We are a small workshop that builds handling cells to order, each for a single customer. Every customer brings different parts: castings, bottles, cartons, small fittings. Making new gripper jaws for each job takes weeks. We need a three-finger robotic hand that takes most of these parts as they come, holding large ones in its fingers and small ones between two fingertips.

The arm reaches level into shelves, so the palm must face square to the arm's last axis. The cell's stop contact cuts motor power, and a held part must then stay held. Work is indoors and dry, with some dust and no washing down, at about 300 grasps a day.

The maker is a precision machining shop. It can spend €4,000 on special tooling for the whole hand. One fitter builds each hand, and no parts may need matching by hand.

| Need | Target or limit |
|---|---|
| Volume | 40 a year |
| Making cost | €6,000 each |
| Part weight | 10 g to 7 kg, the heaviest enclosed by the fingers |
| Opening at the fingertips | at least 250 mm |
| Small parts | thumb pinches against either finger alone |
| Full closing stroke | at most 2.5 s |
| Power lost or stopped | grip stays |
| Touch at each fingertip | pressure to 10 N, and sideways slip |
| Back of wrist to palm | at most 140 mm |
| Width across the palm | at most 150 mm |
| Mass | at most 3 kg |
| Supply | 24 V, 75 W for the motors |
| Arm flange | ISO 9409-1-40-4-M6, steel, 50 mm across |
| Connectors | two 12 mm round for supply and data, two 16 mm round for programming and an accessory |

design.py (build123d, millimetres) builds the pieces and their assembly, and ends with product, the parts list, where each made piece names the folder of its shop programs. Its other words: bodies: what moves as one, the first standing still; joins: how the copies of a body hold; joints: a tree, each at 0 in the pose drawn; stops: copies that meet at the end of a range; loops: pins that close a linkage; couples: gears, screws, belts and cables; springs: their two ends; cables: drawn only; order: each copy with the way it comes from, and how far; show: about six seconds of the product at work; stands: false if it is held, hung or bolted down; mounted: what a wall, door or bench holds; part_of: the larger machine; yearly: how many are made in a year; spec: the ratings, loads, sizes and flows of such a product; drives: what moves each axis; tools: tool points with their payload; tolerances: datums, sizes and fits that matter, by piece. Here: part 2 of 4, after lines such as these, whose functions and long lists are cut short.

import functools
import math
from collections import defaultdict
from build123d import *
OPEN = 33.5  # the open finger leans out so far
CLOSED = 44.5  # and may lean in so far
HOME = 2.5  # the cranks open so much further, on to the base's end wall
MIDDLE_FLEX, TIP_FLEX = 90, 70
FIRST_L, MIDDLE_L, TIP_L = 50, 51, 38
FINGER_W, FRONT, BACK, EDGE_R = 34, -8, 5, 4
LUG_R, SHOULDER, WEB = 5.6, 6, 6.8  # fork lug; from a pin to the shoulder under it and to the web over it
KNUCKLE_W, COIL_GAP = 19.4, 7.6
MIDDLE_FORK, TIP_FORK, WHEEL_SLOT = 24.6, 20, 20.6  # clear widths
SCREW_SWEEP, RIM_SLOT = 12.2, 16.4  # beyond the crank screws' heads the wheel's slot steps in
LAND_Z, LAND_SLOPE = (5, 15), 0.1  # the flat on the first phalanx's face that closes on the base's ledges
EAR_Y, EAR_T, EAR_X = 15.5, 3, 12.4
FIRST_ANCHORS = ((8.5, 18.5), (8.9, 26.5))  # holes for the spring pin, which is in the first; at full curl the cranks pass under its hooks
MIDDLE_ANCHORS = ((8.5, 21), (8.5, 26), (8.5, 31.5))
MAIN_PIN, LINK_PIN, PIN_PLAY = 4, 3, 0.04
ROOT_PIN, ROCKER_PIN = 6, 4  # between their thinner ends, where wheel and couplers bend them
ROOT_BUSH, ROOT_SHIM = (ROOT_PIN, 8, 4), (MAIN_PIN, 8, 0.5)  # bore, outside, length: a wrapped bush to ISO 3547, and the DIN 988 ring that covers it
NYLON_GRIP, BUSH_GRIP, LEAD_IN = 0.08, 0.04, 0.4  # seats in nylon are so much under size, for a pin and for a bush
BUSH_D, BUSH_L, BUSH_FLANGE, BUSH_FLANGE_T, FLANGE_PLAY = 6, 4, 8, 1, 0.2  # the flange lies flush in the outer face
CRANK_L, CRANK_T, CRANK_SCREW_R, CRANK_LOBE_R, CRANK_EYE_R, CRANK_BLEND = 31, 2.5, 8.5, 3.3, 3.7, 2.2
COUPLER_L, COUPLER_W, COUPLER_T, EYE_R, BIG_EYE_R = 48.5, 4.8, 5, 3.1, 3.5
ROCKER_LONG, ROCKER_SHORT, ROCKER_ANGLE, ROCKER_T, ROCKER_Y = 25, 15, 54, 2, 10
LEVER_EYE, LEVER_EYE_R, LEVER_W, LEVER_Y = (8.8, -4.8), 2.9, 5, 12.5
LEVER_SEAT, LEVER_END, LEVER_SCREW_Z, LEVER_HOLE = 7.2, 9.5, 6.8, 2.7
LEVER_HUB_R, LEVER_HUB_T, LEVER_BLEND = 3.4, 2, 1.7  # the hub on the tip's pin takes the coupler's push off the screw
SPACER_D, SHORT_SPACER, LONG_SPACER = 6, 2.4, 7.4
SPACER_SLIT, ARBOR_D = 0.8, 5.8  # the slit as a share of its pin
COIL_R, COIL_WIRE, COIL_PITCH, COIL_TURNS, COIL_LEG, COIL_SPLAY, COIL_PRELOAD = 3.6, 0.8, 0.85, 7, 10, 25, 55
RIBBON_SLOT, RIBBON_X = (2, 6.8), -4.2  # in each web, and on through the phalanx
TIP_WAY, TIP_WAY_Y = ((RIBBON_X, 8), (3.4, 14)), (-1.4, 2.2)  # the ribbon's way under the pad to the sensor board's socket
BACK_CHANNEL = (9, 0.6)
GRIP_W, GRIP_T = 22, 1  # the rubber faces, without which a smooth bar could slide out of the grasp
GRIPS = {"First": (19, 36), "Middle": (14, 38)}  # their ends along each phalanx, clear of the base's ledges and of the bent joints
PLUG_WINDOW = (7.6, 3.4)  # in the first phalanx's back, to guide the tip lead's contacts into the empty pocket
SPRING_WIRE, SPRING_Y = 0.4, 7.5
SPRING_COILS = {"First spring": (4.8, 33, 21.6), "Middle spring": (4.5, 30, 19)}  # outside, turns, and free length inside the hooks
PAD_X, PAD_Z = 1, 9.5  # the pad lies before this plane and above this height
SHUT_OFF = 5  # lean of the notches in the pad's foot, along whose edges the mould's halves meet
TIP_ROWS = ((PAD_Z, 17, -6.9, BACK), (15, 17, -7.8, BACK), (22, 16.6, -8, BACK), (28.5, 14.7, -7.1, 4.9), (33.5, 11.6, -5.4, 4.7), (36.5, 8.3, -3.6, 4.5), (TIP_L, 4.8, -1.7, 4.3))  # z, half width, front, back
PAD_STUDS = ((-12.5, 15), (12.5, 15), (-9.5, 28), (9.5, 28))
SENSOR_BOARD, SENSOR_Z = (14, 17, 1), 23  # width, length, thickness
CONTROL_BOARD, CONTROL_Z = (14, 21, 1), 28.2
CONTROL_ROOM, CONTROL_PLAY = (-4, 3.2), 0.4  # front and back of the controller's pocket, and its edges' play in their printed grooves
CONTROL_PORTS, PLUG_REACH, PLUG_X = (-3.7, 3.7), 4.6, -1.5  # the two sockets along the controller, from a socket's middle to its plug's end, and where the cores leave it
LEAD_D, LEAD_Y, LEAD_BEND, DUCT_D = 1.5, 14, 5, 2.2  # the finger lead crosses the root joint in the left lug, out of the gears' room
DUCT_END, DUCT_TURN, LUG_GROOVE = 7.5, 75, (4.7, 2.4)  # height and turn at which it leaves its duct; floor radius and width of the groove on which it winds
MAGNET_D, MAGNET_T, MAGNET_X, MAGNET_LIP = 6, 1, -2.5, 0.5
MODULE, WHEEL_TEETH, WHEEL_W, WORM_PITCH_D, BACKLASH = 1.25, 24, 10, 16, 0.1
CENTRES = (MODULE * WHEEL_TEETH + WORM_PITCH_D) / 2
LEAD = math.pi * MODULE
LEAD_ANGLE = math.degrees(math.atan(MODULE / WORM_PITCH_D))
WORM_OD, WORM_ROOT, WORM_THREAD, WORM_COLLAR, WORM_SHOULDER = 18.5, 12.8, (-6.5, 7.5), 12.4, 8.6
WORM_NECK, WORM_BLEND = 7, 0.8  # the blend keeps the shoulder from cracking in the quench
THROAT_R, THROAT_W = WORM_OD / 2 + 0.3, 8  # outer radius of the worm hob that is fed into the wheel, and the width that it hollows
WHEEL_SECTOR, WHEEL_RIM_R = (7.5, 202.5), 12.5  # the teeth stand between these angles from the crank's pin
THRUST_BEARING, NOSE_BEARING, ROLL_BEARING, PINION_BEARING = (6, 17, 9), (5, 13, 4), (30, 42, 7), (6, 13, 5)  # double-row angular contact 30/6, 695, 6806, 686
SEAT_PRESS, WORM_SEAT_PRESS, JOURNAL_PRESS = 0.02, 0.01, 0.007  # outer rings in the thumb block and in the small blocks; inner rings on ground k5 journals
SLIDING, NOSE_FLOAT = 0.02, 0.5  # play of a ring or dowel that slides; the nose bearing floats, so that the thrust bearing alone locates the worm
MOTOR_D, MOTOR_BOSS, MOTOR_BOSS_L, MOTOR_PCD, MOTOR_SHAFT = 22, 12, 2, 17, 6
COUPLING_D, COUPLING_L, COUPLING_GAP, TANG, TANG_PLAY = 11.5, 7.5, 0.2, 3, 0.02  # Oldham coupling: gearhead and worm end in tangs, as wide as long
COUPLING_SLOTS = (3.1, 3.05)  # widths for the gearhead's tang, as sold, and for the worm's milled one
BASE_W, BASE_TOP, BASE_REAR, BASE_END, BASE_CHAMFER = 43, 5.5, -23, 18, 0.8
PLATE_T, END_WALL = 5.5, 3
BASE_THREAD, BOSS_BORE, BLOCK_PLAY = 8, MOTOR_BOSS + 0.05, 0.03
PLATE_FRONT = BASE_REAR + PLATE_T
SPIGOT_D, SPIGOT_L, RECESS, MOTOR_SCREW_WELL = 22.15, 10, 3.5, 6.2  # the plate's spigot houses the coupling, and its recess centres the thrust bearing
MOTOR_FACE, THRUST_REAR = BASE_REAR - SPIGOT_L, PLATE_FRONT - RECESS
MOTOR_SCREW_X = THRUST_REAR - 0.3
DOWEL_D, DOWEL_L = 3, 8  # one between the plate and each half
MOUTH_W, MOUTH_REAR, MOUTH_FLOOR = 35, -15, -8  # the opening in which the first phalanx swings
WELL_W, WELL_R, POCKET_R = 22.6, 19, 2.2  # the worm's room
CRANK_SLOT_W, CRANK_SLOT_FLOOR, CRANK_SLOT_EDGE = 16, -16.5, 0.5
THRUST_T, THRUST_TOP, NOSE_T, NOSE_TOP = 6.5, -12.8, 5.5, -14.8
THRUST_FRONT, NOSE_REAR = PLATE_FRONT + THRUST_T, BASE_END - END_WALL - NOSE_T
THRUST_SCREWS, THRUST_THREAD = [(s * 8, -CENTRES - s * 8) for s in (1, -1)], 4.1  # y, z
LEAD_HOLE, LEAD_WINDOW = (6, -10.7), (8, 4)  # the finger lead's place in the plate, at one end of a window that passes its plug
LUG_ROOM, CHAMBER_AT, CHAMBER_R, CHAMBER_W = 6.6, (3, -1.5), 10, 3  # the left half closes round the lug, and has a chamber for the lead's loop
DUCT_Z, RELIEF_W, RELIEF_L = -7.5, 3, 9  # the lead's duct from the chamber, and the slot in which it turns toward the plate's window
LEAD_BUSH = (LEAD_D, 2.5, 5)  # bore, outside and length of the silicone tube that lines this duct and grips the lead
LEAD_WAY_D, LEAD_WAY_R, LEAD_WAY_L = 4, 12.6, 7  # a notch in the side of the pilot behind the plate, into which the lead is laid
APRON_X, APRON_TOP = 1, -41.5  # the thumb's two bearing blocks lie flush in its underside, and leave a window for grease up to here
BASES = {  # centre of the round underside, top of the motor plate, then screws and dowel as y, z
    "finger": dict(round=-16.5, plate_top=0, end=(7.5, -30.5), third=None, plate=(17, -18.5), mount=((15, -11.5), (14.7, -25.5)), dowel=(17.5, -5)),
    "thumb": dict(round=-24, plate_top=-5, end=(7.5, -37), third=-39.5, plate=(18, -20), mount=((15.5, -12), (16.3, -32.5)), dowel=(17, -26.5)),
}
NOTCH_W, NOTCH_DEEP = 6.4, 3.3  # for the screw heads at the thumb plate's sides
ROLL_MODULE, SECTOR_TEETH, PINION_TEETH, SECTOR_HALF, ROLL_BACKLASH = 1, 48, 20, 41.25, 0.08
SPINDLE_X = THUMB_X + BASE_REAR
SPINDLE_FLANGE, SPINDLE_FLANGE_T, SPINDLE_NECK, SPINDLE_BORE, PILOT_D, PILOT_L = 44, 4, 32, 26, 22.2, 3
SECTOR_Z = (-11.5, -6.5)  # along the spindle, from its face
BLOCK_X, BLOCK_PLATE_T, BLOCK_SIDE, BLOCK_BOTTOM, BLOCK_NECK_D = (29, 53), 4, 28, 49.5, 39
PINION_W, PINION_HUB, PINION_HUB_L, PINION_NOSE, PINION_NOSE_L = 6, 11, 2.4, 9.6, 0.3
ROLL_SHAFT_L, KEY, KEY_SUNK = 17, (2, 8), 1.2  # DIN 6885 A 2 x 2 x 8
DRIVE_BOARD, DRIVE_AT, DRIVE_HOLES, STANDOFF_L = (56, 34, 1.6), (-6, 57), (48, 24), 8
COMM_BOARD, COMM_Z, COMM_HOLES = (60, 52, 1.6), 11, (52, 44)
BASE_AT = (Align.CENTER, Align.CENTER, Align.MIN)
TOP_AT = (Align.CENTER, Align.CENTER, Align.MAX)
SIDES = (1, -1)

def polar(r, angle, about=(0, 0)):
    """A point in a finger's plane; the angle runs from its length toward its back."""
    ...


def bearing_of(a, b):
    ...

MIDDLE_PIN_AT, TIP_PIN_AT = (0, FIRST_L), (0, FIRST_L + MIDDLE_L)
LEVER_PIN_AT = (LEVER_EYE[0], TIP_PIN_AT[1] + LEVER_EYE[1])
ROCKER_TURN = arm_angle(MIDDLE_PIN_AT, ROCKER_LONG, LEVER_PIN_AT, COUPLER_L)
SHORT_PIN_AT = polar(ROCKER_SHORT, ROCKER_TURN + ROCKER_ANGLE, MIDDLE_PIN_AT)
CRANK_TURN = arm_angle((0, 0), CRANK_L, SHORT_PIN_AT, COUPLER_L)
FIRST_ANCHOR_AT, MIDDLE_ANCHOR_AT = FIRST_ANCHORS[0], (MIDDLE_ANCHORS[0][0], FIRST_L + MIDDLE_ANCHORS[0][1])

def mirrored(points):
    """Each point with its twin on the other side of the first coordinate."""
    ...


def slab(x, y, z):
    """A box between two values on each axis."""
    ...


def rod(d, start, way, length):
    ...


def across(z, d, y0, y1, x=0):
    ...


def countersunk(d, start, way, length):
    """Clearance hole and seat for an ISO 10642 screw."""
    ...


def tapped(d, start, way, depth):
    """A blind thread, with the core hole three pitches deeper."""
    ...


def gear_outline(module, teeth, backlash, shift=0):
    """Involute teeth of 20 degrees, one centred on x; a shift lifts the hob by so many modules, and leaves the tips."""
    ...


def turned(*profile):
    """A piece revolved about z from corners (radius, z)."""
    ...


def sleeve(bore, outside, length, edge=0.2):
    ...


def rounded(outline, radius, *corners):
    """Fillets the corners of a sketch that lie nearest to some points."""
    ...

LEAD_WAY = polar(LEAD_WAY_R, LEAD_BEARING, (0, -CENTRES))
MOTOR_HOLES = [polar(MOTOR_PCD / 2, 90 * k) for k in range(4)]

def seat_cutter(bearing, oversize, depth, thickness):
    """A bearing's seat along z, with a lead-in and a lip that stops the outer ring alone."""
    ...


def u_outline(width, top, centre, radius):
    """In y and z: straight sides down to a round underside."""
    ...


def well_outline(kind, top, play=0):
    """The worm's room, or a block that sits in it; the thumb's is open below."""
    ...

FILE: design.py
def base_outline(kind):
    with BuildSketch() as outline:
        add(u_outline(BASE_W, BASE_TOP, BASES[kind]["round"], BASE_W / 2))
        chamfer(outline.vertices().group_by(Axis.Y)[-1], BASE_CHAMFER)
    return outline.sketch


def crank_slot_outline():
    with BuildSketch() as outline:
        with Locations((0, CRANK_SLOT_FLOOR)):
            RectangleRounded(CRANK_SLOT_W, BASE_TOP + 3 - CRANK_SLOT_FLOOR, POCKET_R, align=BASE_AT[1:])
    return outline.sketch


def mouth_outline():
    """In x and z: the pocket in which the first phalanx swings."""
    with BuildSketch() as outline:
        with Locations((MOUTH_REAR, MOUTH_FLOOR)):
            RectangleRounded(BASE_END - END_WALL - MOUTH_REAR, BASE_TOP + 4.5 - MOUTH_FLOOR, POCKET_R + 1, align=(Align.MIN, Align.MIN))
    return outline.sketch


def land_x(z):
    return -SHOULDER - LAND_SLOPE * z


def ledge_outline(side):
    """The mouth's side, where the closed first phalanx lands with its flat; on the left it follows the lug and the open finger's back, and walls the lead in."""
    closed = lambda z: polar(math.hypot(land_x(z), z), bearing_of((0, 0), (land_x(z), z)) - CLOSED)
    knee, brim, front, top = closed(LAND_Z[0]), closed(LAND_Z[1] + 3), BASE_END - END_WALL, BASE_TOP + 10
    floor, lean = -LUG_ROOM if side > 0 else MOUTH_FLOOR, math.radians(OPEN + HOME)
    behind = [((LUG_ROOM + z * math.sin(lean)) / math.cos(lean) if side > 0 else front, z) for z in (floor, top)]
    with BuildSketch() as outline:
        Polygon(knee, (knee[0], floor), *behind, (brim[0], top), brim, align=None)
        if side > 0:
            rounded(outline, LUG_ROOM, behind[0])
            rounded(outline, BACK, (knee[0], floor))
        fillet([v for v in outline.vertices() if v.Y > knee[1] + 1 or side < 0 and v.Y < knee[1] - 1], POCKET_R + 1)
    return outline.sketch


RELIEF_ENDS = ((LEAD_Y, DUCT_Z), LEAD_HOLE)  # y, z


def lead_way():
    """In the left half: the chamber behind the lug, the duct from it, and the slot toward the plate's window."""
    with BuildPart() as way:
        with BuildSketch(Plane.XZ.offset(-LEAD_Y)):
            with Locations(CHAMBER_AT):
                Circle(CHAMBER_R)
                Rectangle(2 * CHAMBER_R, CHAMBER_R, align=BASE_AT[1:])
        extrude(amount=CHAMBER_W / 2, both=True)
        add(rod(LEAD_BUSH[1], (PLATE_FRONT, LEAD_Y, DUCT_Z), (1, 0, 0), -PLATE_FRONT))
        with BuildSketch(Plane.YZ.offset(PLATE_FRONT)):
            SlotArc(Edge.make_line(*RELIEF_ENDS), RELIEF_W)
        extrude(amount=RELIEF_L)
    return way.part


def end_screws(kind):
    base = BASES[kind]
    return mirrored([base["end"]]) + ([(0, base["third"])] if base["third"] else [])


WHEEL_GAP = (17.2, 6)  # radius and half width of the wheel's way through the base


def bush_seats(width, d):
    """Along y through a whole width: the seat of two bushes, with their flanges' recesses and lead-ins."""
    half, floor, seat, flange = width / 2, width / 2 - BUSH_FLANGE_T, d / 2, (BUSH_FLANGE + FLANGE_PLAY) / 2
    end = ((seat, floor - 0.3), (seat + 0.3, floor), (flange, floor), (flange, half), (0, half))
    return Rot(90, 0, 0) * turned(*((r, -z) for r, z in reversed(end)), *end)


def dowel_hole(y, z, way, play, depth):
    """From the plate's front face: reamed, and drilled a little deeper."""
    return rod(DOWEL_D + play, (PLATE_FRONT, y, z), (way, 0, 0), depth) + rod(DOWEL_D - 0.2, (PLATE_FRONT, y, z), (way, 0, 0), depth + 2)


@functools.cache
def base_half(kind, side):
    base, rear = BASES[kind], Plane.YZ.offset(BASE_REAR)
    with BuildPart() as half:
        extrude(rear * u_outline(BASE_W, BASE_TOP, base["round"], BASE_W / 2), amount=BASE_END - BASE_REAR, dir=(1, 0, 0))
        chamfer([e for e in half.edges().group_by(Axis.X)[-1] if e.center().Z < BASE_TOP - 0.1], BASE_CHAMFER)
        extrude(rear * base_outline(kind), amount=BASE_END - BASE_REAR, dir=(1, 0, 0), mode=Mode.INTERSECT)
        add(slab((BASE_REAR, PLATE_FRONT), (-30, 30), (-60, base["plate_top"])), mode=Mode.SUBTRACT)
        extrude(Plane.YZ.offset(PLATE_FRONT) * well_outline(kind, base["plate_top"]), amount=BASE_END - END_WALL - PLATE_FRONT, dir=(1, 0, 0), mode=Mode.SUBTRACT)
        extrude(Plane.XZ * mouth_outline(), amount=WHEEL_SLOT / 2, both=True, mode=Mode.SUBTRACT)
        extrude(Plane.XZ * ledge_outline(side), amount=MOUTH_W / 2, both=True, mode=Mode.SUBTRACT)
        add(rod(2 * WHEEL_GAP[0], (0, -WHEEL_GAP[1], 0), (0, 1, 0), 2 * WHEEL_GAP[1]), mode=Mode.SUBTRACT)
        extrude(Plane.YZ.offset(BASE_END) * crank_slot_outline(), amount=END_WALL + 1, dir=(-1, 0, 0), mode=Mode.SUBTRACT)
        chamfer([e for e in half.edges().group_by(Axis.X)[-1] if abs(e.center().Y) < CRANK_SLOT_W / 2 + 0.1 and e.center().Z > CRANK_SLOT_FLOOR - 0.1], CRANK_SLOT_EDGE)
        seat = ROOT_BUSH[1] / 2
        add(Rot(-90 * side, 0, 0) * turned((0, 0), (seat, 0), (seat, BASE_W / 2 - 0.3), (seat + 0.3, BASE_W / 2), (0, BASE_W / 2)), mode=Mode.SUBTRACT)
        if side > 0:
            add(lead_way(), mode=Mode.SUBTRACT)
        add([dowel_hole(y, z, 1, SLIDING, DOWEL_L / 2 + 0.5) for y, z in mirrored([base["dowel"]])], mode=Mode.SUBTRACT)
        add([countersunk(2.5, (BASE_END, y, z), (-1, 0, 0), END_WALL) for y, z in end_screws(kind)], mode=Mode.SUBTRACT)
        add([tapped(3, (PLATE_FRONT, y, z), (1, 0, 0), BASE_THREAD) for y, z in mirrored([base["plate"], *base["mount"]])], mode=Mode.SUBTRACT)
        split(bisect_by=Plane.XZ, keep=Keep.BOTTOM if side > 0 else Keep.TOP)
    return half.part


def make_finger_left_half():
    return base_half("finger", 1)


def make_finger_right_half():
    return base_half("finger", -1)


def make_thumb_left_half():
    return base_half("thumb", 1)


def make_thumb_right_half():
    return base_half("thumb", -1)


def plate_outline(kind):
    return u_outline(BASE_W, BASES[kind]["plate_top"] - 0.05, BASES[kind]["round"], BASE_W / 2)


def plate_notches():
    y, z = BASES["thumb"]["plate"]
    with BuildSketch() as notches:
        with Locations(*mirrored([(y + 3, z)])):
            SlotCenterToCenter(6, NOTCH_W)
    return notches.sketch


def lead_window(play=0):
    length, width = LEAD_WINDOW
    with BuildSketch() as window:
        with Locations((LEAD_HOLE[0] + (length - width) / 2, LEAD_HOLE[1])):
            SlotOverall(length - 2 * play, width - 2 * play)
    return window.sketch

def on_worm_axis(x, way):
    return Pos(x, 0, -CENTRES) * Rot(0, way * 90, 0)


def motor_plate(kind):
    base, rear = BASES[kind], Plane.YZ.offset(BASE_REAR)
    spigot, recess, bore = SPIGOT_D / 2, (THRUST_BEARING[1] + SLIDING) / 2, BOSS_BORE / 2
    with BuildPart() as plate:
        extrude(rear * plate_outline(kind), amount=PLATE_T, dir=(1, 0, 0))
        add(on_worm_axis(BASE_REAR, -1) * turned((0, 0), (spigot, 0), (spigot, SPIGOT_L - 0.3), (spigot - 0.3, SPIGOT_L), (0, SPIGOT_L)))
        add(on_worm_axis(PLATE_FRONT, -1) * turned((0, 0), (recess + 0.3, 0), (recess, 0.3), (recess, RECESS), (bore, RECESS), (bore, PLATE_T + SPIGOT_L), (0, PLATE_T + SPIGOT_L)), mode=Mode.SUBTRACT)
        with BuildSketch(rear):
            add(lead_window())
            with Locations(*mirrored([base["plate"], *base["mount"]])):
                Circle(3.4 / 2)
        extrude(amount=PLATE_T, mode=Mode.SUBTRACT)
        add([tapped(2, (PLATE_FRONT, y, z), (-1, 0, 0), THRUST_THREAD) for y, z in THRUST_SCREWS], mode=Mode.SUBTRACT)
        add([dowel_hole(y, z, -1, 0, DOWEL_L / 2) for y, z in mirrored([base["dowel"]])], mode=Mode.SUBTRACT)
        for y, z in MOTOR_HOLES:  # the heads lie under the bearing
            add([rod(MOTOR_SCREW_WELL, (PLATE_FRONT, y, z - CENTRES), (-1, 0, 0), PLATE_FRONT - MOTOR_SCREW_X), countersunk(2.5, (MOTOR_SCREW_X, y, z - CENTRES), (-1, 0, 0), PLATE_T + SPIGOT_L)], mode=Mode.SUBTRACT)
        if kind == "thumb":
            extrude(rear * plate_notches(), amount=NOTCH_DEEP, dir=(1, 0, 0), mode=Mode.SUBTRACT)
        else:
            add([countersunk(3, (BASE_REAR, y, z), (1, 0, 0), PLATE_T) for y, z in mirrored([base["plate"]])], mode=Mode.SUBTRACT)
    return plate.part


def make_finger_plate():
    return motor_plate("finger")


def make_thumb_plate():
    return motor_plate("thumb")


def make_lead_grommet():  # slit, so that it goes over the plugged lead; shut in between a half and the frame
    with BuildPart() as grommet:
        with BuildSketch(Plane.YZ.offset(BASE_REAR + 0.1)):
            add(lead_window(0.15))
            with Locations(LEAD_HOLE):
                Circle(1.7 / 2, mode=Mode.SUBTRACT)
                Rectangle(1.3, LEAD_WINDOW[1], align=BASE_AT[1:], mode=Mode.SUBTRACT)
        extrude(amount=PLATE_T - 0.2)
    return grommet.part


THRUST_SEAT, NOSE_SEAT = THRUST_BEARING[2] - RECESS, NOSE_BEARING[2] + NOSE_FLOAT


def thrust_block(kind):  # it holds the thrust bearing down in the plate's recess
    with BuildPart() as block:
        extrude(Plane.YZ.offset(PLATE_FRONT) * well_outline(kind, THRUST_TOP, BLOCK_PLAY), amount=THRUST_T, dir=(1, 0, 0))
        add(on_worm_axis(PLATE_FRONT, 1) * seat_cutter(THRUST_BEARING, -WORM_SEAT_PRESS, THRUST_SEAT, THRUST_T), mode=Mode.SUBTRACT)
        add([rod(2.4, (PLATE_FRONT, y, z), (1, 0, 0), THRUST_T) for y, z in THRUST_SCREWS], mode=Mode.SUBTRACT)
    return block.part


def make_thrust_block():
    return thrust_block("finger")


def make_thumb_thrust_block():
    return thrust_block("thumb")


def apron_outline():
    with BuildSketch() as outline:
        add(well_outline("thumb", NOSE_TOP, BLOCK_PLAY))
        with Locations((0, APRON_TOP)):
            Rectangle(BASE_W, BASE_W, align=BASE_AT[1:], mode=Mode.SUBTRACT)
    return outline.sketch


def nose_block(kind):
    rear = Plane.YZ.offset(NOSE_REAR)
    with BuildPart() as block:
        extrude(rear * well_outline(kind, NOSE_TOP, BLOCK_PLAY), amount=NOSE_T, dir=(1, 0, 0))
        if kind == "thumb":
            extrude(rear * apron_outline(), amount=NOSE_REAR - APRON_X, dir=(-1, 0, 0))
        add(on_worm_axis(NOSE_REAR, 1) * seat_cutter(NOSE_BEARING, SLIDING, NOSE_SEAT, NOSE_T), mode=Mode.SUBTRACT)
        add([rod(2.5, (NOSE_REAR, y, z), (1, 0, 0), NOSE_T) for y, z in end_screws(kind)], mode=Mode.SUBTRACT)
    return block.part


def make_finger_nose_block():
    return nose_block("finger")


def make_thumb_nose_block():
    return nose_block("thumb")


# ================================================================ gearing
CIRCLIPS = {  # DIN 471
    3: dict(t=0.4, lug=1.9, b=0.8, hole=1, wide=1.7, groove=2.8, gap=0.8),
    4: dict(t=0.4, lug=2.2, b=0.9, hole=1, wide=1.7, groove=3.8, gap=0.8),
    6: dict(t=0.7, lug=2.7, b=1.3, hole=1.2, wide=2.2, groove=5.7, gap=1),
    30: dict(t=1.5, lug=5, b=3.5, hole=2, wide=4, groove=28.6, gap=4.2),
}
WORM_SLOT = CIRCLIPS[6]["t"] + 0.1
WORM_TANG = THRUST_REAR - 2 * WORM_SLOT  # where it begins
WORM_ENDS = (WORM_TANG - TANG, NOSE_REAR + NOSE_BEARING[2])
WORM_SEAT = THRUST_REAR + THRUST_BEARING[2]
COUPLING_X = WORM_TANG - COUPLING_GAP - COUPLING_L
FINGER_SHAFT_L = COUPLING_X - COUPLING_GAP + TANG - MOTOR_FACE
WORM_TIP = LEAD / 2 + BACKLASH - (WORM_PITCH_D - WORM_ROOT) * math.tan(math.radians(20))  # width of the groove's floor


def worm_profile(stock=0):
    """Radius and z, from the motor's end; the journals carry grinding stock."""
    (rear, nose), (start, end) = WORM_ENDS, WORM_THREAD
    a, b = ((bearing[0] + JOURNAL_PRESS) / 2 + stock for bearing in (THRUST_BEARING, NOSE_BEARING))
    shoulder, collar, top = WORM_SHOULDER / 2, WORM_COLLAR / 2, WORM_OD / 2
    return ((a - 0.3, rear), (a, rear + 0.3), (a, WORM_SEAT), (shoulder, WORM_SEAT), (shoulder, WORM_SEAT + 0.5), (collar, WORM_SEAT + 0.5), (collar, start), (top - 1.5, start), (top, start + 1.5),
            (top, end - 1.5), (top - 1.5, end), (WORM_NECK / 2, end), (WORM_NECK / 2, NOSE_REAR), (b, NOSE_REAR), (b, nose))


def tang_cuts(z0, z1):
    """What is milled off a shaft's end to leave a tang along x."""
    return [slab((-MOTOR_SHAFT, MOTOR_SHAFT), (s * (TANG - TANG_PLAY) / 2, s * MOTOR_SHAFT), (z0, z1)) for s in SIDES]


def make_worm():  # single start, right hand, with polished flanks
    root, top = WORM_ROOT / 2, WORM_OD / 2 + 0.3
    flare = (top - root) * math.tan(math.radians(20))
    with BuildPart() as groove:
        with BuildSketch(Plane.XZ):
            Polygon((root, -WORM_TIP / 2), (top, -WORM_TIP / 2 - flare), (top, WORM_TIP / 2 + flare), (root, WORM_TIP / 2), align=None)
        sweep(path=Edge.make_helix(LEAD, LEAD, root), is_frenet=True)
    with BuildPart() as worm:
        add(turned((0, WORM_ENDS[0]), *worm_profile(), (0, WORM_ENDS[1])))
        fillet(worm.edges().filter_by_position(Axis.Z, WORM_THREAD[1] - 0.1, WORM_THREAD[1] + 0.1).sort_by(SortBy.LENGTH)[0], WORM_BLEND)
        for k in range(-3, 3):
            add(Pos(0, 0, k * LEAD) * groove.part, mode=Mode.SUBTRACT)
        add(Pos(0, 0, THRUST_REAR - WORM_SLOT) * sleeve(CIRCLIPS[6]["groove"], WORM_SHOULDER, WORM_SLOT), mode=Mode.SUBTRACT)
        add(tang_cuts(WORM_ENDS[0], WORM_TANG), mode=Mode.SUBTRACT)
    return worm.part


def make_coupling_disc():  # it passes torque alone, so that neither an offset nor the worm's thrust reaches the gearhead
    with BuildPart() as disc:
        Cylinder(COUPLING_D / 2, COUPLING_L, align=BASE_AT)
        Box(COUPLING_SLOTS[0], COUPLING_D + 1, TANG, align=BASE_AT, mode=Mode.SUBTRACT)
        with Locations((0, 0, COUPLING_L)):
            Box(COUPLING_D + 1, COUPLING_SLOTS[1], TANG, align=TOP_AT, mode=Mode.SUBTRACT)
    return disc.part


CRANK_SCREW_TURN = -17  # from the crank's pin
CRANK_SCREWS = [polar(CRANK_SCREW_R, CRANK_SCREW_TURN + turn) for turn in (0, 180)]


def throat_shift(z):
    """How many modules the worm hob stands further out, so far from the wheel's middle."""
    return (THROAT_R - math.sqrt(THROAT_R**2 - min(abs(z), THROAT_W / 2) ** 2)) / MODULE


def wheel_outline():
    """What is left of the hobbed wheel: a sector of teeth on a plain rim."""
    start, end = WHEEL_SECTOR
    with BuildSketch() as outline:
        Circle(WHEEL_RIM_R)
        Polygon((0, 0), *(polar(22, start + (end - start) * k / 4) for k in range(5)), align=None)
        rounded(outline, 3.2, *(polar(WHEEL_RIM_R, a) for a in WHEEL_SECTOR))
    return outline.sketch


def make_worm_wheel():  # the gaps are throated round the worm; the teeth slant by the self-locking lead angle
    twist = math.degrees(math.tan(math.radians(LEAD_ANGLE)) / (MODULE * WHEEL_TEETH / 2))  # for each millimetre
    teeth = lambda *levels: Solid.make_loft([Pos(0, 0, z) * Rot(0, 0, z * twist) * gear_outline(MODULE, WHEEL_TEETH, BACKLASH, throat_shift(z)).outer_wire() for z in levels])
    with BuildPart() as wheel:
        add([teeth(-THROAT_W / 2, 0, THROAT_W / 2), *(teeth(s * THROAT_W / 2, s * WHEEL_W / 2) for s in SIDES)])
        extrude(wheel_outline(), amount=WHEEL_W, both=True, mode=Mode.INTERSECT)
        Hole(ROOT_PIN / 2)
        with Locations(*CRANK_SCREWS):
            Hole(3 / 2)
    return wheel.part


SPINDLE_SEAT = BLOCK_X[1] - SPINDLE_X  # the front bearing's face
SPINDLE_GROOVE = BLOCK_X[0] - SPINDLE_X
SPINDLE_END = SPINDLE_GROOVE - 4
SPINDLE_SCREWS = [(-CENTRES - z, y) for y, z in mirrored(BASES["thumb"]["mount"])]
SPINDLE_LEAD = (-CENTRES - LEAD_WAY[1], LEAD_WAY[0])


def sector_outline():
    """What is left of the spindle's gear."""
    with BuildSketch() as outline:
        Circle(SPINDLE_NECK / 2)
        Polygon((0, 0), *(polar(28, 90 + a) for a in (SECTOR_HALF, 0, -SECTOR_HALF)), align=None)
        fillet([v for v in outline.vertices() if math.hypot(v.X, v.Y) < 20], 5.2)
    return outline.sketch


def make_thumb_spindle():
    bore, pilot, seat, neck, flange = SPINDLE_BORE / 2, PILOT_D / 2, (ROLL_BEARING[0] + JOURNAL_PRESS) / 2, SPINDLE_NECK / 2, SPINDLE_FLANGE / 2
    groove, slot = CIRCLIPS[30]["groove"] / 2, CIRCLIPS[30]["t"] + 0.1
    with BuildPart() as spindle:
        extrude(Pos(0, 0, SECTOR_Z[0]) * (gear_outline(ROLL_MODULE, SECTOR_TEETH, ROLL_BACKLASH) & sector_outline()), amount=SECTOR_Z[1] - SECTOR_Z[0], dir=(0, 0, 1))
        add(turned((0, 0), (flange, 0), (flange, -SPINDLE_FLANGE_T), (neck, -SPINDLE_FLANGE_T), (neck, SPINDLE_SEAT), (seat, SPINDLE_SEAT), (seat, SPINDLE_GROOVE), (groove, SPINDLE_GROOVE),
                   (groove, SPINDLE_GROOVE - slot), (seat, SPINDLE_GROOVE - slot), (seat, SPINDLE_END + 0.5), (seat - 0.5, SPINDLE_END), (0, SPINDLE_END)))
        add(turned((0, 0), (pilot, 0), (pilot, -PILOT_L), (bore, -PILOT_L), (bore, SPINDLE_END), (0, SPINDLE_END)), mode=Mode.SUBTRACT)
        add([rod(3.4, (x, y, 0), (0, 0, -1), SPINDLE_FLANGE_T) for x, y in SPINDLE_SCREWS], mode=Mode.SUBTRACT)
        add(rod(LEAD_WAY_D, (*SPINDLE_LEAD, 0), (0, 0, -1), LEAD_WAY_L), mode=Mode.SUBTRACT)
    return spindle.part


RING_BORE, RING_NOSE, RING_D, RING_L = ROLL_BEARING[0] + 0.2, 34, BLOCK_NECK_D - 0.4, BLOCK_X[1] - BLOCK_X[0] - 2 * ROLL_BEARING[2]


def make_spacer_ring():  # between the roll bearings' inner rings, so that the spindle needs only a light fit
    bore, nose, rim = RING_BORE / 2, RING_NOSE / 2, RING_D / 2
    return turned((bore, 0), (nose, 0), (nose, 1), (rim, 1), (rim, RING_L - 1), (nose, RING_L - 1), (nose, RING_L), (bore, RING_L))


KEYWAY_TO = MOTOR_SHAFT / 2 + KEY[0] - KEY_SUNK + 0.2


def make_roll_pinion():  # keyed, and set with retaining compound against fretting
    with BuildPart() as pinion:
        extrude(gear_outline(ROLL_MODULE, PINION_TEETH, ROLL_BACKLASH), amount=PINION_W, dir=(0, 0, 1))
        Cylinder(PINION_HUB / 2, PINION_HUB_L, align=TOP_AT)
        Cylinder(PINION_NOSE / 2, PINION_W + PINION_NOSE_L, align=BASE_AT)
        Hole((MOTOR_SHAFT + SLIDING) / 2)
        add(slab((0, KEYWAY_TO), (-KEY[0] / 2, KEY[0] / 2), (-PINION_HUB_L, PINION_W + PINION_NOSE_L)), mode=Mode.SUBTRACT)
    return pinion.part


# ================================================================ phalanges
def pin_hole(z, inner, outer, pin=MAIN_PIN):
    """A hole that grips a pin in two walls between these half widths, with a lead-in at each face."""
    r = (pin - NYLON_GRIP) / 2
    end = ((r + LEAD_IN, inner), (r, inner + LEAD_IN), (r, outer - LEAD_IN), (r + LEAD_IN, outer), (0, outer))
    return Pos(0, 0, z) * Rot(90, 0, 0) * turned(*((a, -b) for a, b in reversed(end)), *end)


def finger_section():
    with BuildSketch(Plane.XY.offset(-10)) as section:
        with Locations((FRONT, 0)):
            Rectangle(BACK - FRONT, FINGER_W, align=(Align.MIN, Align.CENTER))
        fillet(section.vertices().group_by(Axis.X)[0], EDGE_R)
        fillet(section.vertices().group_by(Axis.X)[-1], 1)
    return section.sketch


def stop_rise(flex):
    """How far from a pin the front edges of two phalanges meet."""
    return SHOULDER * math.tan(math.radians(flex / 2))


def lug_lines(rise):
    """A fork lug from its front stop round to its heel, which rests on the shoulder under it."""
    Line((-SHOULDER, rise), (-LUG_R, 0))
    RadiusArc((-LUG_R, 0), (0, -LUG_R), -LUG_R)
    Polyline((0, -LUG_R), (BACK - 2, -SHOULDER), (BACK, -SHOULDER))


def leg_hole(z, way):
    """For a torsion spring's leg, which presses on the hole's back wall."""
    splay = math.radians(COIL_SPLAY)
    out, along = Vector(math.cos(splay), 0, way * math.sin(splay)), Vector(-math.sin(splay), 0, way * math.cos(splay))
    return rod(1.5, Vector(0, -way * COIL_PITCH * COIL_WRAP / 720, z) + out * (COIL_R + COIL_WIRE / 2 - 0.75), along, COIL_LEG + 0.8)


def phalanx(length, lower_rise, flex, knuckle_r, ear, anchors):
    """Body, knuckle and spring ears of a first or middle phalanx; without a lower stop its lugs are round."""
    top, rise = length - SHOULDER, stop_rise(flex)
    with BuildPart() as body:
        with BuildSketch(Plane.XZ):
            with BuildLine():
                if lower_rise:
                    start = (-SHOULDER, lower_rise)
                    lug_lines(lower_rise)
                    Line((BACK, -SHOULDER), (BACK, top))
                else:
                    start = (land_x(LAND_Z[1]), LAND_Z[1])
                    heel = (BACK, -math.sqrt(SHOULDER**2 - BACK**2))
                    Line(start, (-SHOULDER, 0))
                    ThreePointArc((-SHOULDER, 0), (0, -SHOULDER), heel)
                    Line(heel, (BACK, top))
                Polyline((BACK, top), (-SHOULDER * math.tan(math.radians(45 - flex / 2)) - 0.5, top), (-SHOULDER, length - rise))
                Spline((-SHOULDER, length - rise), (FRONT + 0.5, length - 15), (FRONT + 0.1, 23), start)
            make_face()
        extrude(amount=FINGER_W / 2, both=True)
        extrude(finger_section(), amount=length + 20, mode=Mode.INTERSECT)
        with BuildSketch(Plane.XZ):
            with Locations((0, length)):
                Circle(knuckle_r)
                Rectangle(2 * BACK, SHOULDER + 1, align=TOP_AT[1:])
        extrude(amount=KNUCKLE_W / 2, both=True)
        with BuildSketch(Plane.XZ.offset(-EAR_Y), Plane.XZ.offset(EAR_Y - EAR_T)) as ears:
            Polygon((BACK - 1, ear[0]), (EAR_X, ear[1]), (EAR_X, ear[2]), (BACK - 1, ear[3]), align=None)
            fillet(ears.vertices().group_by(Axis.X)[-1], 2.5)
        extrude(amount=EAR_T, dir=(0, -1, 0))
        add([across(z, LINK_PIN - NYLON_GRIP, -20, 20, x) for x, z in anchors], mode=Mode.SUBTRACT)
        add([across(length, 2 * WEB, -COIL_GAP / 2, COIL_GAP / 2), slab((-10, 10), (-COIL_GAP / 2, COIL_GAP / 2), (length - SHOULDER, length))], mode=Mode.SUBTRACT)
        add([pin_hole(length, COIL_GAP / 2, KNUCKLE_W / 2), leg_hole(length, -1)], mode=Mode.SUBTRACT)
    return body.part


def fork_cuts(width):
    """Room for the knuckle under a fork, the seats of its bushes, and the hole for the spring's upper leg."""
    with BuildPart() as room:
        with BuildSketch(Plane.XZ):
            Polygon((-10, -10), (BACK + 1, -10), (BACK + 1, WEB), (-4, WEB), (-10, WEB + 4), align=None)
        extrude(amount=width / 2, both=True)
    return [room.part, bush_seats(FINGER_W, BUSH_D - BUSH_GRIP), leg_hole(0, 1)]


def back_channel(z0, z1):
    width, deep = BACK_CHANNEL
    return slab((BACK - deep, BACK + 1), (-width / 2, width / 2), (z0, z1))


def ribbon_slot(z0, z1):
    thick, width = RIBBON_SLOT
    return slab((RIBBON_X - thick / 2, RIBBON_X + thick / 2), (-width / 2, width / 2), (z0, z1))


def duct_path():
    """The finger lead's way in the first phalanx: sideways from its plug, down the left leg, and backward over the root pin."""
    port, turn = CONTROL_Z + CONTROL_PORTS[0], math.radians(DUCT_TURN)
    with BuildLine() as path:
        aside = Line((PLUG_X, PLUG_REACH, port), (PLUG_X, LEAD_Y - LEAD_BEND, port))
        bend = TangentArc(aside @ 1, (PLUG_X, LEAD_Y, port - LEAD_BEND), tangent=aside % 1)
        down = Line(bend @ 1, (PLUG_X, LEAD_Y, DUCT_END + LEAD_BEND * math.sin(turn)))
        TangentArc(down @ 1, (PLUG_X + LEAD_BEND * (1 - math.cos(turn)), LEAD_Y, DUCT_END), tangent=down % 1)
    return path.wire()


def lead_duct():
    """The duct, and the groove round the lug into which it opens."""
    path, (floor, width) = duct_path(), LUG_GROOVE
    mouth, top = (path @ 1).X - DUCT_D / 2, DUCT_END + DUCT_D
    with BuildPart() as duct:
        with BuildSketch(Plane(path @ 0, z_dir=path % 0)):
            Circle(DUCT_D / 2)
        sweep(path=path)
        with BuildSketch(Plane.XZ.offset(-LEAD_Y)):
            Polygon((mouth, top), (mouth, 0), (0, 0), polar(top, 190 + CLOSED), (0, -top), (top, -top), (top, top), align=None)
            Circle(floor, mode=Mode.SUBTRACT)
        extrude(amount=width / 2, both=True)
    return duct.part


def make_first_phalanx():
    width, length, thick = CONTROL_BOARD
    with BuildPart() as first:
        add(phalanx(FIRST_L, 0, MIDDLE_FLEX, LUG_R, (10.6, 16.5, 28, 33), FIRST_ANCHORS))
        for radius, wide in ((WHEEL_GAP[0], RIM_SLOT), (SCREW_SWEEP, WHEEL_SLOT)):  # the slot for wheel and cranks
            with BuildSketch(Plane.XZ):
                Circle(radius)
                Circle(BACK, mode=Mode.SUBTRACT)
            extrude(amount=wide / 2, both=True, mode=Mode.SUBTRACT)
        hub = WHEEL_W / 2 + CRANK_T + 0.2
        add([across(0, 2 * BACK + 1, -hub, hub), pin_hole(0, hub, FINGER_W / 2, ROOT_PIN), lead_duct()], mode=Mode.SUBTRACT)
        with BuildSketch(Plane.XZ.offset(-KNUCKLE_W / 2), Plane.XZ.offset(COIL_GAP / 2)):  # horns under the next web share a pinch with its heels
            with Locations((0, FIRST_L)):
                Polygon((0, LUG_R), (BACK, 0), (BACK, WEB), (2, WEB), align=None)
        extrude(amount=(KNUCKLE_W - COIL_GAP) / 2, dir=(0, -1, 0))
        end, seat, groove = CONTROL_Z + length / 2, -0.1, (width + CONTROL_PLAY) / 2
        add([slab(CONTROL_ROOM, (1 - width / 2, width / 2 - 1), (10, end + 0.5)), slab((seat, seat + thick + CONTROL_PLAY), (-groove, groove), (10, end))], mode=Mode.SUBTRACT)  # the controller slides in
        add([ribbon_slot(end - PLUG_WINDOW[1], FIRST_L), back_channel(24, FIRST_L - 5)], mode=Mode.SUBTRACT)
        add(slab((0, BACK + 1), (-PLUG_WINDOW[0] / 2, PLUG_WINDOW[0] / 2), (end - PLUG_WINDOW[1], end)), mode=Mode.SUBTRACT)
        # A saddle under each rocker takes a fingertip pinch through the links, at three times the heels' lever
        beside = (Plane.XZ.offset(-MIDDLE_FORK / 2), Plane.XZ.offset(KNUCKLE_W / 2))
        with BuildSketch(*beside):
            with Locations((BACK - 1, SHORT_PIN_AT[1])):
                Rectangle(2, 2 * EYE_R, align=(Align.MIN, Align.CENTER))
        extrude(amount=(MIDDLE_FORK - KNUCKLE_W) / 2, dir=(0, -1, 0))
        with BuildSketch(*beside):
            with Locations(Pos(MIDDLE_PIN_AT) * Rot(0, 0, 90 - ROCKER_TURN)):
                add(rocker_outline())
            Polygon((0, FIRST_L - SHOULDER), (BACK + 1, FIRST_L - SHOULDER - 4), (BACK + 1, FIRST_L - SHOULDER), align=None)
        extrude(amount=(MIDDLE_FORK - KNUCKLE_W) / 2, dir=(0, -1, 0), mode=Mode.SUBTRACT)
    return first.part


def make_middle_phalanx():
    with BuildPart() as middle:
        add(phalanx(MIDDLE_L, stop_rise(MIDDLE_FLEX), TIP_FLEX, BACK, (11, 17, 42.4, 43), MIDDLE_ANCHORS))
        add([*fork_cuts(MIDDLE_FORK), ribbon_slot(0, MIDDLE_L), back_channel(0, MIDDLE_L - 5)], mode=Mode.SUBTRACT)
    return middle.part


def grip(phalanx, ends):
    """A piece of rubber sheet that follows a phalanx's face."""
    with BuildPart() as sheet:
        add(Pos(-GRIP_T, 0, 0) * phalanx)
        add(slab((2 * FRONT, FRONT + 1.5), (-GRIP_W / 2, GRIP_W / 2), ends), mode=Mode.INTERSECT)
        add(phalanx, mode=Mode.SUBTRACT)
    return sheet.part


def make_first_grip():
    return grip(make_first_phalanx(), GRIPS["First"])


def make_middle_grip():
    return grip(make_middle_phalanx(), GRIPS["Middle"])


def tip_section(z, half, front, back):
    """A back with round edges, upright sides and a domed face."""
    side, depth = PAD_X - 0.6, PAD_X - 0.6 - front
    crown = [(side, half), (side - 0.9 * depth, half), (side - 1.15 * depth, 0.6 * half)]
    points = [Vector(x, y, z) for x, y in crown + [(x, -y) for x, y in reversed(crown)]]
    rim = Wire.make_polygon([points[-1], (back, -half, z), (back, half, z), points[0]], close=False)
    return Wire([Edge.make_bezier(*points), *rim.fillet_2d(1, rim.vertices().group_by(Axis.X)[-1]).edges()])


@functools.cache
def tip_form():
    """The fingertip above its fork."""
    return Solid.make_loft([tip_section(*row) for row in TIP_ROWS])


def tip_shoulders():
    """The fork's two corners, which blend into the pad above the front stops."""
    low, (_, half, front, back) = stop_rise(TIP_FLEX) + 0.3, TIP_ROWS[0]
    blend = Solid.make_loft([tip_section(low, half + 0.5, 2 * FRONT, back), tip_section(PAD_Z, half + 0.05, front - 0.2, back)])
    return slab((FRONT, 0), (-20, 20), (low, PAD_Z)) - blend


STUD_D, STUD_HEAD, STUD_L, STUD_HEAD_L, STUD_VENT = 2.2, 3.3, 0.8, 1.5, 1.6  # heads as large as strip from the mould
LEG_BOSS = ((-2.2, PAD_X), (-5, 5), (PAD_Z - 1, 13.6))  # round the spring's leg, under the pad
TIP_RIB_X, TIP_RIB_Y, TIP_RIB_FOOT = -3, (7.6, 10.9), 14  # crest and sides of the ribs under the pad, whose feet flare out so far over the fork's legs
TIP_RIB_Z = (14.5, 16, 26.5)  # the flare ends, the crest begins to fall, and the rib runs out


def leaning_section(floor, near, far, z=PAD_Z):
    """Across a hollow in the pad's back."""
    flare = (PAD_X - floor) * math.tan(math.radians(SHUT_OFF))
    with BuildSketch(Plane.XY.offset(z)) as outline:
        Polygon((floor, near), (PAD_X, near - flare), (PAD_X, far + flare), (floor, far), align=None)
    return outline.sketch


def tip_ribs():
    """Beside the sensor board: they carry a pinch past the window and the studs' holes into the fork."""
    flared, crest, end = TIP_RIB_Z
    foot, waist = leaning_section(TIP_RIB_X, TIP_RIB_Y[0], TIP_RIB_FOOT), leaning_section(TIP_RIB_X, *TIP_RIB_Y, flared)
    with BuildPart() as ribs:
        loft([foot, waist], ruled=True)
        extrude(waist, amount=end - flared)
        with BuildSketch(Plane.XZ):
            Polygon((TIP_RIB_X, crest), (PAD_X, end), (TIP_RIB_X, end), align=None)
        extrude(amount=FINGER_W / 2, both=True, mode=Mode.SUBTRACT)
        mirror(about=Plane.XZ)
    return ribs.part

def make_tip_body():
    width, length, thick = SENSOR_BOARD
    with BuildPart() as tip:
        with BuildSketch(Plane.XZ):
            with BuildLine():
                lug_lines(stop_rise(TIP_FLEX))
                Polyline((BACK, -SHOULDER), (BACK, PAD_Z), (TIP_ROWS[0][2], PAD_Z), (-SHOULDER, stop_rise(TIP_FLEX)))
            make_face()
        extrude(amount=FINGER_W / 2, both=True)
        extrude(finger_section(), amount=30, mode=Mode.INTERSECT)
        add(tip_shoulders(), mode=Mode.SUBTRACT)
        add([tip_form() & slab((PAD_X, BACK + 1), (-20, 20), (0, TIP_L + 1)), slab(*LEG_BOSS), tip_ribs()])
        add(fork_cuts(TIP_FORK), mode=Mode.SUBTRACT)
        add(slab((0, PAD_X + thick), (-width / 2 - 0.1, width / 2 + 0.1), (SENSOR_Z - length / 2 - 0.1, SENSOR_Z + length / 2 + 0.1)), mode=Mode.SUBTRACT)
        with BuildSketch(Plane.YZ.offset(PAD_X)):  # the window behind the sensor board
            with Locations((0, 13.6)):
                Rectangle(11, 8, align=BASE_AT[1:])
            with Locations((0, 21.6)):
                Ellipse(5.5, 8)
        extrude(amount=BACK, mode=Mode.SUBTRACT)
        add(ribbon_slot(0, PAD_Z), mode=Mode.SUBTRACT)
        with BuildSketch(Plane.XZ.offset(-TIP_WAY_Y[0])):
            SlotArc(Edge.make_line(*TIP_WAY), RIBBON_SLOT[0])
        extrude(amount=TIP_WAY_Y[0] - TIP_WAY_Y[1], mode=Mode.SUBTRACT)
        for y, z in PAD_STUDS:
            add([rod(STUD_D, (PAD_X, y, z), (1, 0, 0), STUD_L), rod(STUD_HEAD + 0.2, (PAD_X + STUD_L, y, z), (1, 0, 0), STUD_HEAD_L + 0.2), rod(STUD_VENT, (PAD_X, y, z), (1, 0, 0), BACK)], mode=Mode.SUBTRACT)
        hub = LEVER_HUB_R + 0.3
        for s in SIDES:  # a ledge, an insert and the hub's slot for each lever
            add(slab((BACK - 1, BACK + 0.8), (s * 6, s * EAR_Y), (LEVER_END + 0.2, LEVER_END + 1.8)))
            slot = (0, s * (TIP_FORK / 2 + LEVER_HUB_T + 0.3))
            add([across(0, 2 * hub, *sorted(slot)), slab((0, BACK + 1), slot, (-hub, hub)), slab((BACK - 0.3, BACK + 1), slot, (0, hub + 0.7))], mode=Mode.SUBTRACT)
            add(rod(3.5, (BACK, s * LEVER_Y, LEVER_SCREW_Z), (-1, 0, 0), 5.5), mode=Mode.SUBTRACT)
    return tip.part


def pad_notches():
    """In the pad's foot: the sections that pass the ribbon, the spring's boss and the ribs."""
    return [leaning_section(RIBBON_X, *TIP_WAY_Y), leaning_section(LEG_BOSS[0][0], *LEG_BOSS[1]), *(leaning_section(TIP_RIB_X, *sorted((s * TIP_RIB_Y[0], s * TIP_RIB_FOOT))) for s in SIDES)]


def pad_hollows():
    """The air gap over the Hall sensors, the magnet's pocket behind three lips, and room for the spring's boss, the ribbon and the ribs."""
    ribbon, boss, *_ = pad_notches()
    top = LEG_BOSS[2][1]
    with BuildPart() as hollows:
        extrude(ribbon, amount=top - PAD_Z)
        with BuildSketch(Plane.XZ):
            Polygon((RIBBON_X, PAD_Z), (PAD_X, PAD_Z), (PAD_X, top), align=None)
        extrude(amount=FINGER_W / 2, both=True, mode=Mode.INTERSECT)
        extrude(boss, amount=top - PAD_Z)
        with BuildSketch(Plane.YZ.offset(PAD_X)):
            with Locations((0, SENSOR_Z)):
                RectangleRounded(12, 13, 2)
        extrude(amount=MAGNET_X + MAGNET_LIP - PAD_X)
        with BuildSketch(Plane((MAGNET_X, 0, SENSOR_Z), (0, 1, 0), (1, 0, 0))):
            Circle(MAGNET_D / 2)
            with PolarLocations(MAGNET_D / 2, 3):
                Rectangle(2 * MAGNET_LIP, 1.3, mode=Mode.SUBTRACT)
        extrude(amount=MAGNET_LIP)
        add([rod(MAGNET_D, (MAGNET_X, 0, SENSOR_Z), (-1, 0, 0), MAGNET_T), tip_ribs()])
    return hollows.part


def pad_studs():
    stud = turned((0, 0), (STUD_D / 2, 0), (STUD_D / 2, STUD_L), (STUD_HEAD / 2, STUD_L), (STUD_HEAD / 2, STUD_L + 0.6), (1, STUD_L + STUD_HEAD_L), (0, STUD_L + STUD_HEAD_L))
    return [Pos(PAD_X, y, z) * Rot(0, 90, 0) * stud for y, z in PAD_STUDS]


def make_tip_pad():
    with BuildPart() as pad:
        add(tip_form() & slab((FRONT - 2, PAD_X), (-20, 20), (0, TIP_L + 1)))
        add(pad_hollows(), mode=Mode.SUBTRACT)
        add(pad_studs())
    return pad.part


# ================================================================ links, pins and springs
def crank_outline():
    """Along y from the root pin; the arm curves round the base's end wall, on which the eye's flat lands when the finger is right open."""
    eye, home = (0, CRANK_L), OPEN + CRANK_TURN + HOME
    heel, crown, neck, root = polar(CRANK_LOBE_R, 225, CRANK_SCREWS[1]), polar(CRANK_EYE_R, -48, eye), polar(CRANK_EYE_R, 195, eye), polar(CRANK_LOBE_R, 80, CRANK_SCREWS[1])
    with BuildSketch() as outline:
        with BuildLine():
            ThreePointArc(heel, (-7.6, 14), crown)
            ThreePointArc(crown, polar(CRANK_EYE_R, 90, eye), neck)
            ThreePointArc(neck, (-2, 22), (1.2, 13))
            ThreePointArc((1.2, 13), (5.3, 0), root)
            ThreePointArc(root, polar(CRANK_LOBE_R, 160, CRANK_SCREWS[1]), heel)
        make_face()
        with Locations(Rot(0, 0, home) * Pos(BASE_END, CRANK_L * math.cos(math.radians(home)))):
            Rectangle(1, 4, align=(Align.MAX, Align.CENTER), mode=Mode.SUBTRACT)
        rounded(outline, CRANK_BLEND, neck)
    return outline.sketch


CRANK_HOLES = [(0, 0, ROOT_PIN), (0, CRANK_L, LINK_PIN)]  # reamed
CRANK_SCREW_HOLES = [(x, y, 3.1) for x, y in CRANK_SCREWS]  # close, so that the screws drive as pins
ROCKER_HOLES = [(0, 0, MAIN_PIN), (*polar(ROCKER_LONG, 90), LINK_PIN), (*polar(ROCKER_SHORT, 90 + ROCKER_ANGLE), LINK_PIN)]
COUPLER_HOLES = [(0, 0, ROCKER_PIN), (0, COUPLER_L, LINK_PIN)]  # from the rocker


def rocker_outline():
    long, short = (Vector(hole[:2]) for hole in ROCKER_HOLES[1:])
    out = (long - short).normalized().cross(Vector(0, 0, 1)) * EYE_R
    with BuildSketch() as outline:
        with BuildLine():
            Line(short + out, long + out)
            ThreePointArc(long + out, long + (EYE_R, 0), long + (0, EYE_R))
            ThreePointArc(long + (0, EYE_R), (12, 0.4), polar(4.5, 45))
            ThreePointArc(polar(4.5, 45), (-4.5, 0), polar(4.5, 190))
            ThreePointArc(polar(4.5, 190), (4, -7.2), short - (EYE_R, 0))
            RadiusArc(short - (EYE_R, 0), short + out, -EYE_R)
        make_face()
    return outline.sketch


def coupler_outline():
    with BuildSketch() as outline:
        Rectangle(COUPLER_W, COUPLER_L, align=BASE_AT[1:])
        Circle(BIG_EYE_R)
        with Locations((0, COUPLER_L)):
            Circle(EYE_R)
    return outline.sketch


def flat_link(outline, thickness, holes):
    with BuildPart() as link:
        extrude(outline, amount=thickness, dir=(0, 0, 1))
        for x, y, d in holes:
            with Locations((x, y)):
                Hole(d / 2)
    return link.part


def make_crank():
    return flat_link(crank_outline(), CRANK_T, CRANK_HOLES + CRANK_SCREW_HOLES)


def make_rocker():
    return flat_link(rocker_outline(), ROCKER_T, ROCKER_HOLES)


def make_coupler():
    return flat_link(coupler_outline(), COUPLER_T, COUPLER_HOLES)


def lever_outline():
    """In the tip's x and z, drawn flat."""
    behind, under = polar(LEVER_EYE_R, 65, LEVER_EYE), polar(LEVER_EYE_R, -105, LEVER_EYE)
    neck, throat, crown = (BACK, 1.9), (BACK + 0.4, -LEVER_HUB_R), polar(LEVER_HUB_R, 18)
    with BuildSketch() as outline:
        with BuildLine():
            ThreePointArc(under, polar(LEVER_EYE_R, 180, LEVER_EYE), behind)
            Polyline(behind, (LEVER_SEAT, LEVER_SCREW_Z - 2.7), (LEVER_SEAT, LEVER_END), (BACK, LEVER_END), neck, crown)
            ThreePointArc(crown, (-LEVER_HUB_R, 0), (0, -LEVER_HUB_R))
            Polyline((0, -LEVER_HUB_R), throat, under)
        make_face()
        rounded(outline, LEVER_BLEND, neck, throat)
    return outline.sketch


LEVER_HOLES = [(0, 0, MAIN_PIN), (*LEVER_EYE, LINK_PIN)]


def make_right_tip_lever():
    with BuildPart() as lever:
        add(flat_link(lever_outline(), LEVER_W, LEVER_HOLES))
        add(slab((-10, BACK), (-10, 10), (LEVER_HUB_T, LEVER_W)), mode=Mode.SUBTRACT)
        add(rod(LEVER_HOLE, (BACK, LEVER_SCREW_Z, LEVER_W / 2), (1, 0, 0), 5), mode=Mode.SUBTRACT)
    return lever.part


def make_left_tip_lever():
    with BuildPart() as lever:
        add(mirror(make_right_tip_lever(), Plane.XY.offset(LEVER_W / 2), mode=Mode.PRIVATE))
    return lever.part


PINS = {  # diameter, and half the width between the circlips
    "Root pin": (MAIN_PIN, BASE_W / 2 + ROOT_SHIM[2] + 0.1),
    "Joint pin": (MAIN_PIN, FINGER_W / 2 + 0.1),
    "Crank pin": (LINK_PIN, WHEEL_W / 2 + CRANK_T + 0.1),
    "Rocker pin": (LINK_PIN, ROCKER_Y + ROCKER_T + 0.1),
    "Lever pin": (LINK_PIN, LEVER_Y + LEVER_W / 2 + 0.1),
    "Spring pin": (LINK_PIN, EAR_Y + 0.1),
}
PIN_BODIES = {"Root pin": (ROOT_PIN, BASE_W / 2 - 0.1), "Rocker pin": (ROCKER_PIN, ROCKER_Y - 0.2)}  # diameter and half length of a thicker middle
PIN_SLOT, PIN_END, PIN_CHAMFER = 0.5, 1.1, 0.3


def pin(name):
    d, half = PINS[name]
    r, groove, end = (d - PIN_PLAY) / 2, CIRCLIPS[d]["groove"] / 2, half + PIN_SLOT + PIN_END
    upper = ((r, half), (groove, half), (groove, half + PIN_SLOT), (r, half + PIN_SLOT), (r, end - PIN_CHAMFER), (r - PIN_CHAMFER, end), (0, end))
    if name in PIN_BODIES:
        body, shoulder = (PIN_BODIES[name][0] - PIN_PLAY) / 2, PIN_BODIES[name][1]
        edge = (body - r) / 3
        upper = ((body, shoulder - edge), (body - edge, shoulder), (r, shoulder), *upper)
    return turned(*((x, -z) for x, z in reversed(upper)), *upper)


def make_root_pin():
    return pin("Root pin")


def make_joint_pin():
    return pin("Joint pin")


def make_crank_pin():
    return pin("Crank pin")


def make_rocker_pin():
    return pin("Rocker pin")


def make_lever_pin():
    return pin("Lever pin")


def make_spring_pin():
    return pin("Spring pin")


SLEEVES = {  # bore, outside, length
    "Short spacer": (LINK_PIN - 0.1, SPACER_D, SHORT_SPACER),
    "Rocker spacer": (ROCKER_PIN - 0.1, SPACER_D, SHORT_SPACER),
    "Long spacer": (ROCKER_PIN - 0.1, SPACER_D, LONG_SPACER),
    "Spring arbor": (MAIN_PIN + 0.1, ARBOR_D, COIL_GAP - 0.3),
}


def slit_width(name):
    return SPACER_SLIT * round(SLEEVES[name][0])


def spacer(name):
    """It snaps on once its pin is in; the slit faces the phalanx."""
    with BuildPart() as ring:
        add(sleeve(*SLEEVES[name], edge=0.1))
        Box(SPACER_D, slit_width(name), SLEEVES[name][2], align=(Align.MIN, Align.CENTER, Align.MIN), mode=Mode.SUBTRACT)
    return ring.part


def make_short_spacer():
    return spacer("Short spacer")


def make_rocker_spacer():
    return spacer("Rocker spacer")


def make_long_spacer():
    return spacer("Long spacer")


def make_spring_arbor():
    with BuildPart() as arbor:
        add(sleeve(*SLEEVES["Spring arbor"], edge=0.1))
        chamfer(arbor.edges().filter_by(GeomType.CIRCLE).group_by(SortBy.RADIUS)[0], LEAD_IN)
    return arbor.part


COIL_WRAP = 360 * COIL_TURNS + 2 * COIL_SPLAY


def coil_path():
    """Leg, coil and leg; bending the finger winds the coil up."""
    height = COIL_PITCH * COIL_WRAP / 360
    coil = Pos(0, 0, -height / 2) * Rot(0, 0, -COIL_SPLAY) * Edge.make_helix(COIL_PITCH, height, COIL_R)
    leg = lambda end: Vector((coil % end).X, (coil % end).Y).normalized() * COIL_LEG
    return Edge.make_line(coil @ 0 - leg(0), coil @ 0), coil, Edge.make_line(coil @ 1, coil @ 1 + leg(1))


def make_joint_spring():
    lower, coil, upper = coil_path()
    turns = [coil.trim(k / (2 * COIL_TURNS), (k + 1) / (2 * COIL_TURNS)) for k in range(2 * COIL_TURNS)]
    with BuildPart() as spring:
        with BuildSketch(Plane(lower @ 0, z_dir=lower % 0)):
            Circle(COIL_WIRE / 2)
        sweep(path=Wire([lower, *turns, upper]))
    return spring.part


SPRING_ENDS = {"First spring": (FIRST_ANCHOR_AT, SHORT_PIN_AT, ROCKER_PIN), "Middle spring": (MIDDLE_ANCHOR_AT, LEVER_PIN_AT, LINK_PIN)}  # anchor, moving pin, and its diameter


def spring_hooks(name):
    """An extension spring's hooks bear on the far sides of its two pins."""
    a, b, pin_d = SPRING_ENDS[name]
    return polar((LINK_PIN - PIN_PLAY) / 2, bearing_of(b, a), a), polar((pin_d - PIN_PLAY) / 2, bearing_of(a, b), b)


def spring_length(name):
    return round(math.dist(*spring_hooks(name)), 2)


def extension_spring(name):
    outside = SPRING_COILS[name][0]
    return sleeve(outside - 2 * SPRING_WIRE, outside, spring_length(name), edge=0.01)


def make_first_spring():  # with both outer joints fully bent it lies against the knuckle
    return extension_spring("First spring")


def make_middle_spring():
    return extension_spring("Middle spring")


# ================================================================ boards
def board(size, corner, holes=None):
    with BuildPart() as bare:
        with BuildSketch():
            RectangleRounded(*size[:2], corner)
            if holes:
                with GridLocations(*holes, 2, 2):
                    Circle(3.2 / 2, mode=Mode.SUBTRACT)
        extrude(amount=size[2])
    return bare.part


def make_sensor_board():
    return board(SENSOR_BOARD, 1)


def make_finger_controller():
    return board(CONTROL_BOARD, 1)


def make_drive_board():
    return board(DRIVE_BOARD, 2, DRIVE_HOLES)


def make_communication_board():
    return board(COMM_BOARD, 4, COMM_HOLES)


# ================================================================ bought parts
def shank(d, length, head, drive, deep, cross=False):
    """A screw from its head's corners, with a hexagon socket or a cross recess."""
    top = head[-1][1]
    with BuildPart() as screw:
        add(turned((0, -length), (0.4 * d, -length), (d / 2, 0.1 * d - length), *head, (0, top)))
        with BuildSketch(Plane.XY.offset(top)):
            if cross:
                Rectangle(drive, 0.25 * drive)
                Rectangle(0.25 * drive, drive)
            else:
                RegularPolygon(drive / 2, 6, major_radius=False)
        extrude(amount=-deep, mode=Mode.SUBTRACT)
    return screw.part


@functools.cache
def make_screw(name):
    standard, size = name.split()
    d, length = map(float, size.lstrip("M").split("x"))
    r = d / 2
    if standard == "ISO4762":
        head, key = {2: (1.9, 1.5), 2.5: (2.25, 2), 3: (2.75, 2.5), 4: (3.5, 3), 6: (5, 5)}[d]
        return shank(d, length, ((r, 0), (head, 0), (head, 0.9 * d), (0.9 * head, d)), key, 0.55 * d)
    if standard == "ISO10642":
        return shank(d, length, ((r, -0.62 * d), (1.12 * d, 0)), {2.5: 1.5, 3: 2, 4: 2.5}[d], 0.44 * d)
    if standard == "ISO7380":
        return shank(d, length, ((r, 0), (0.95 * d, 0), (0.95 * d, 0.08 * d), (0.86 * d, 0.22 * d), (0.65 * d, 0.43 * d), (0.38 * d, 0.55 * d)), 0.6 * d, 0.35 * d)
    head, high = {2.5: (2.5, 2.1), 2.9: (2.75, 2.4), 3: (2.8, 2.4)}[d]
    return shank(d, length, ((r, 0), (head, 0), (head, 0.45 * high), (0.85 * head, 0.8 * high), (0.57 * head, high)), d, 0.6 * high, cross=True)
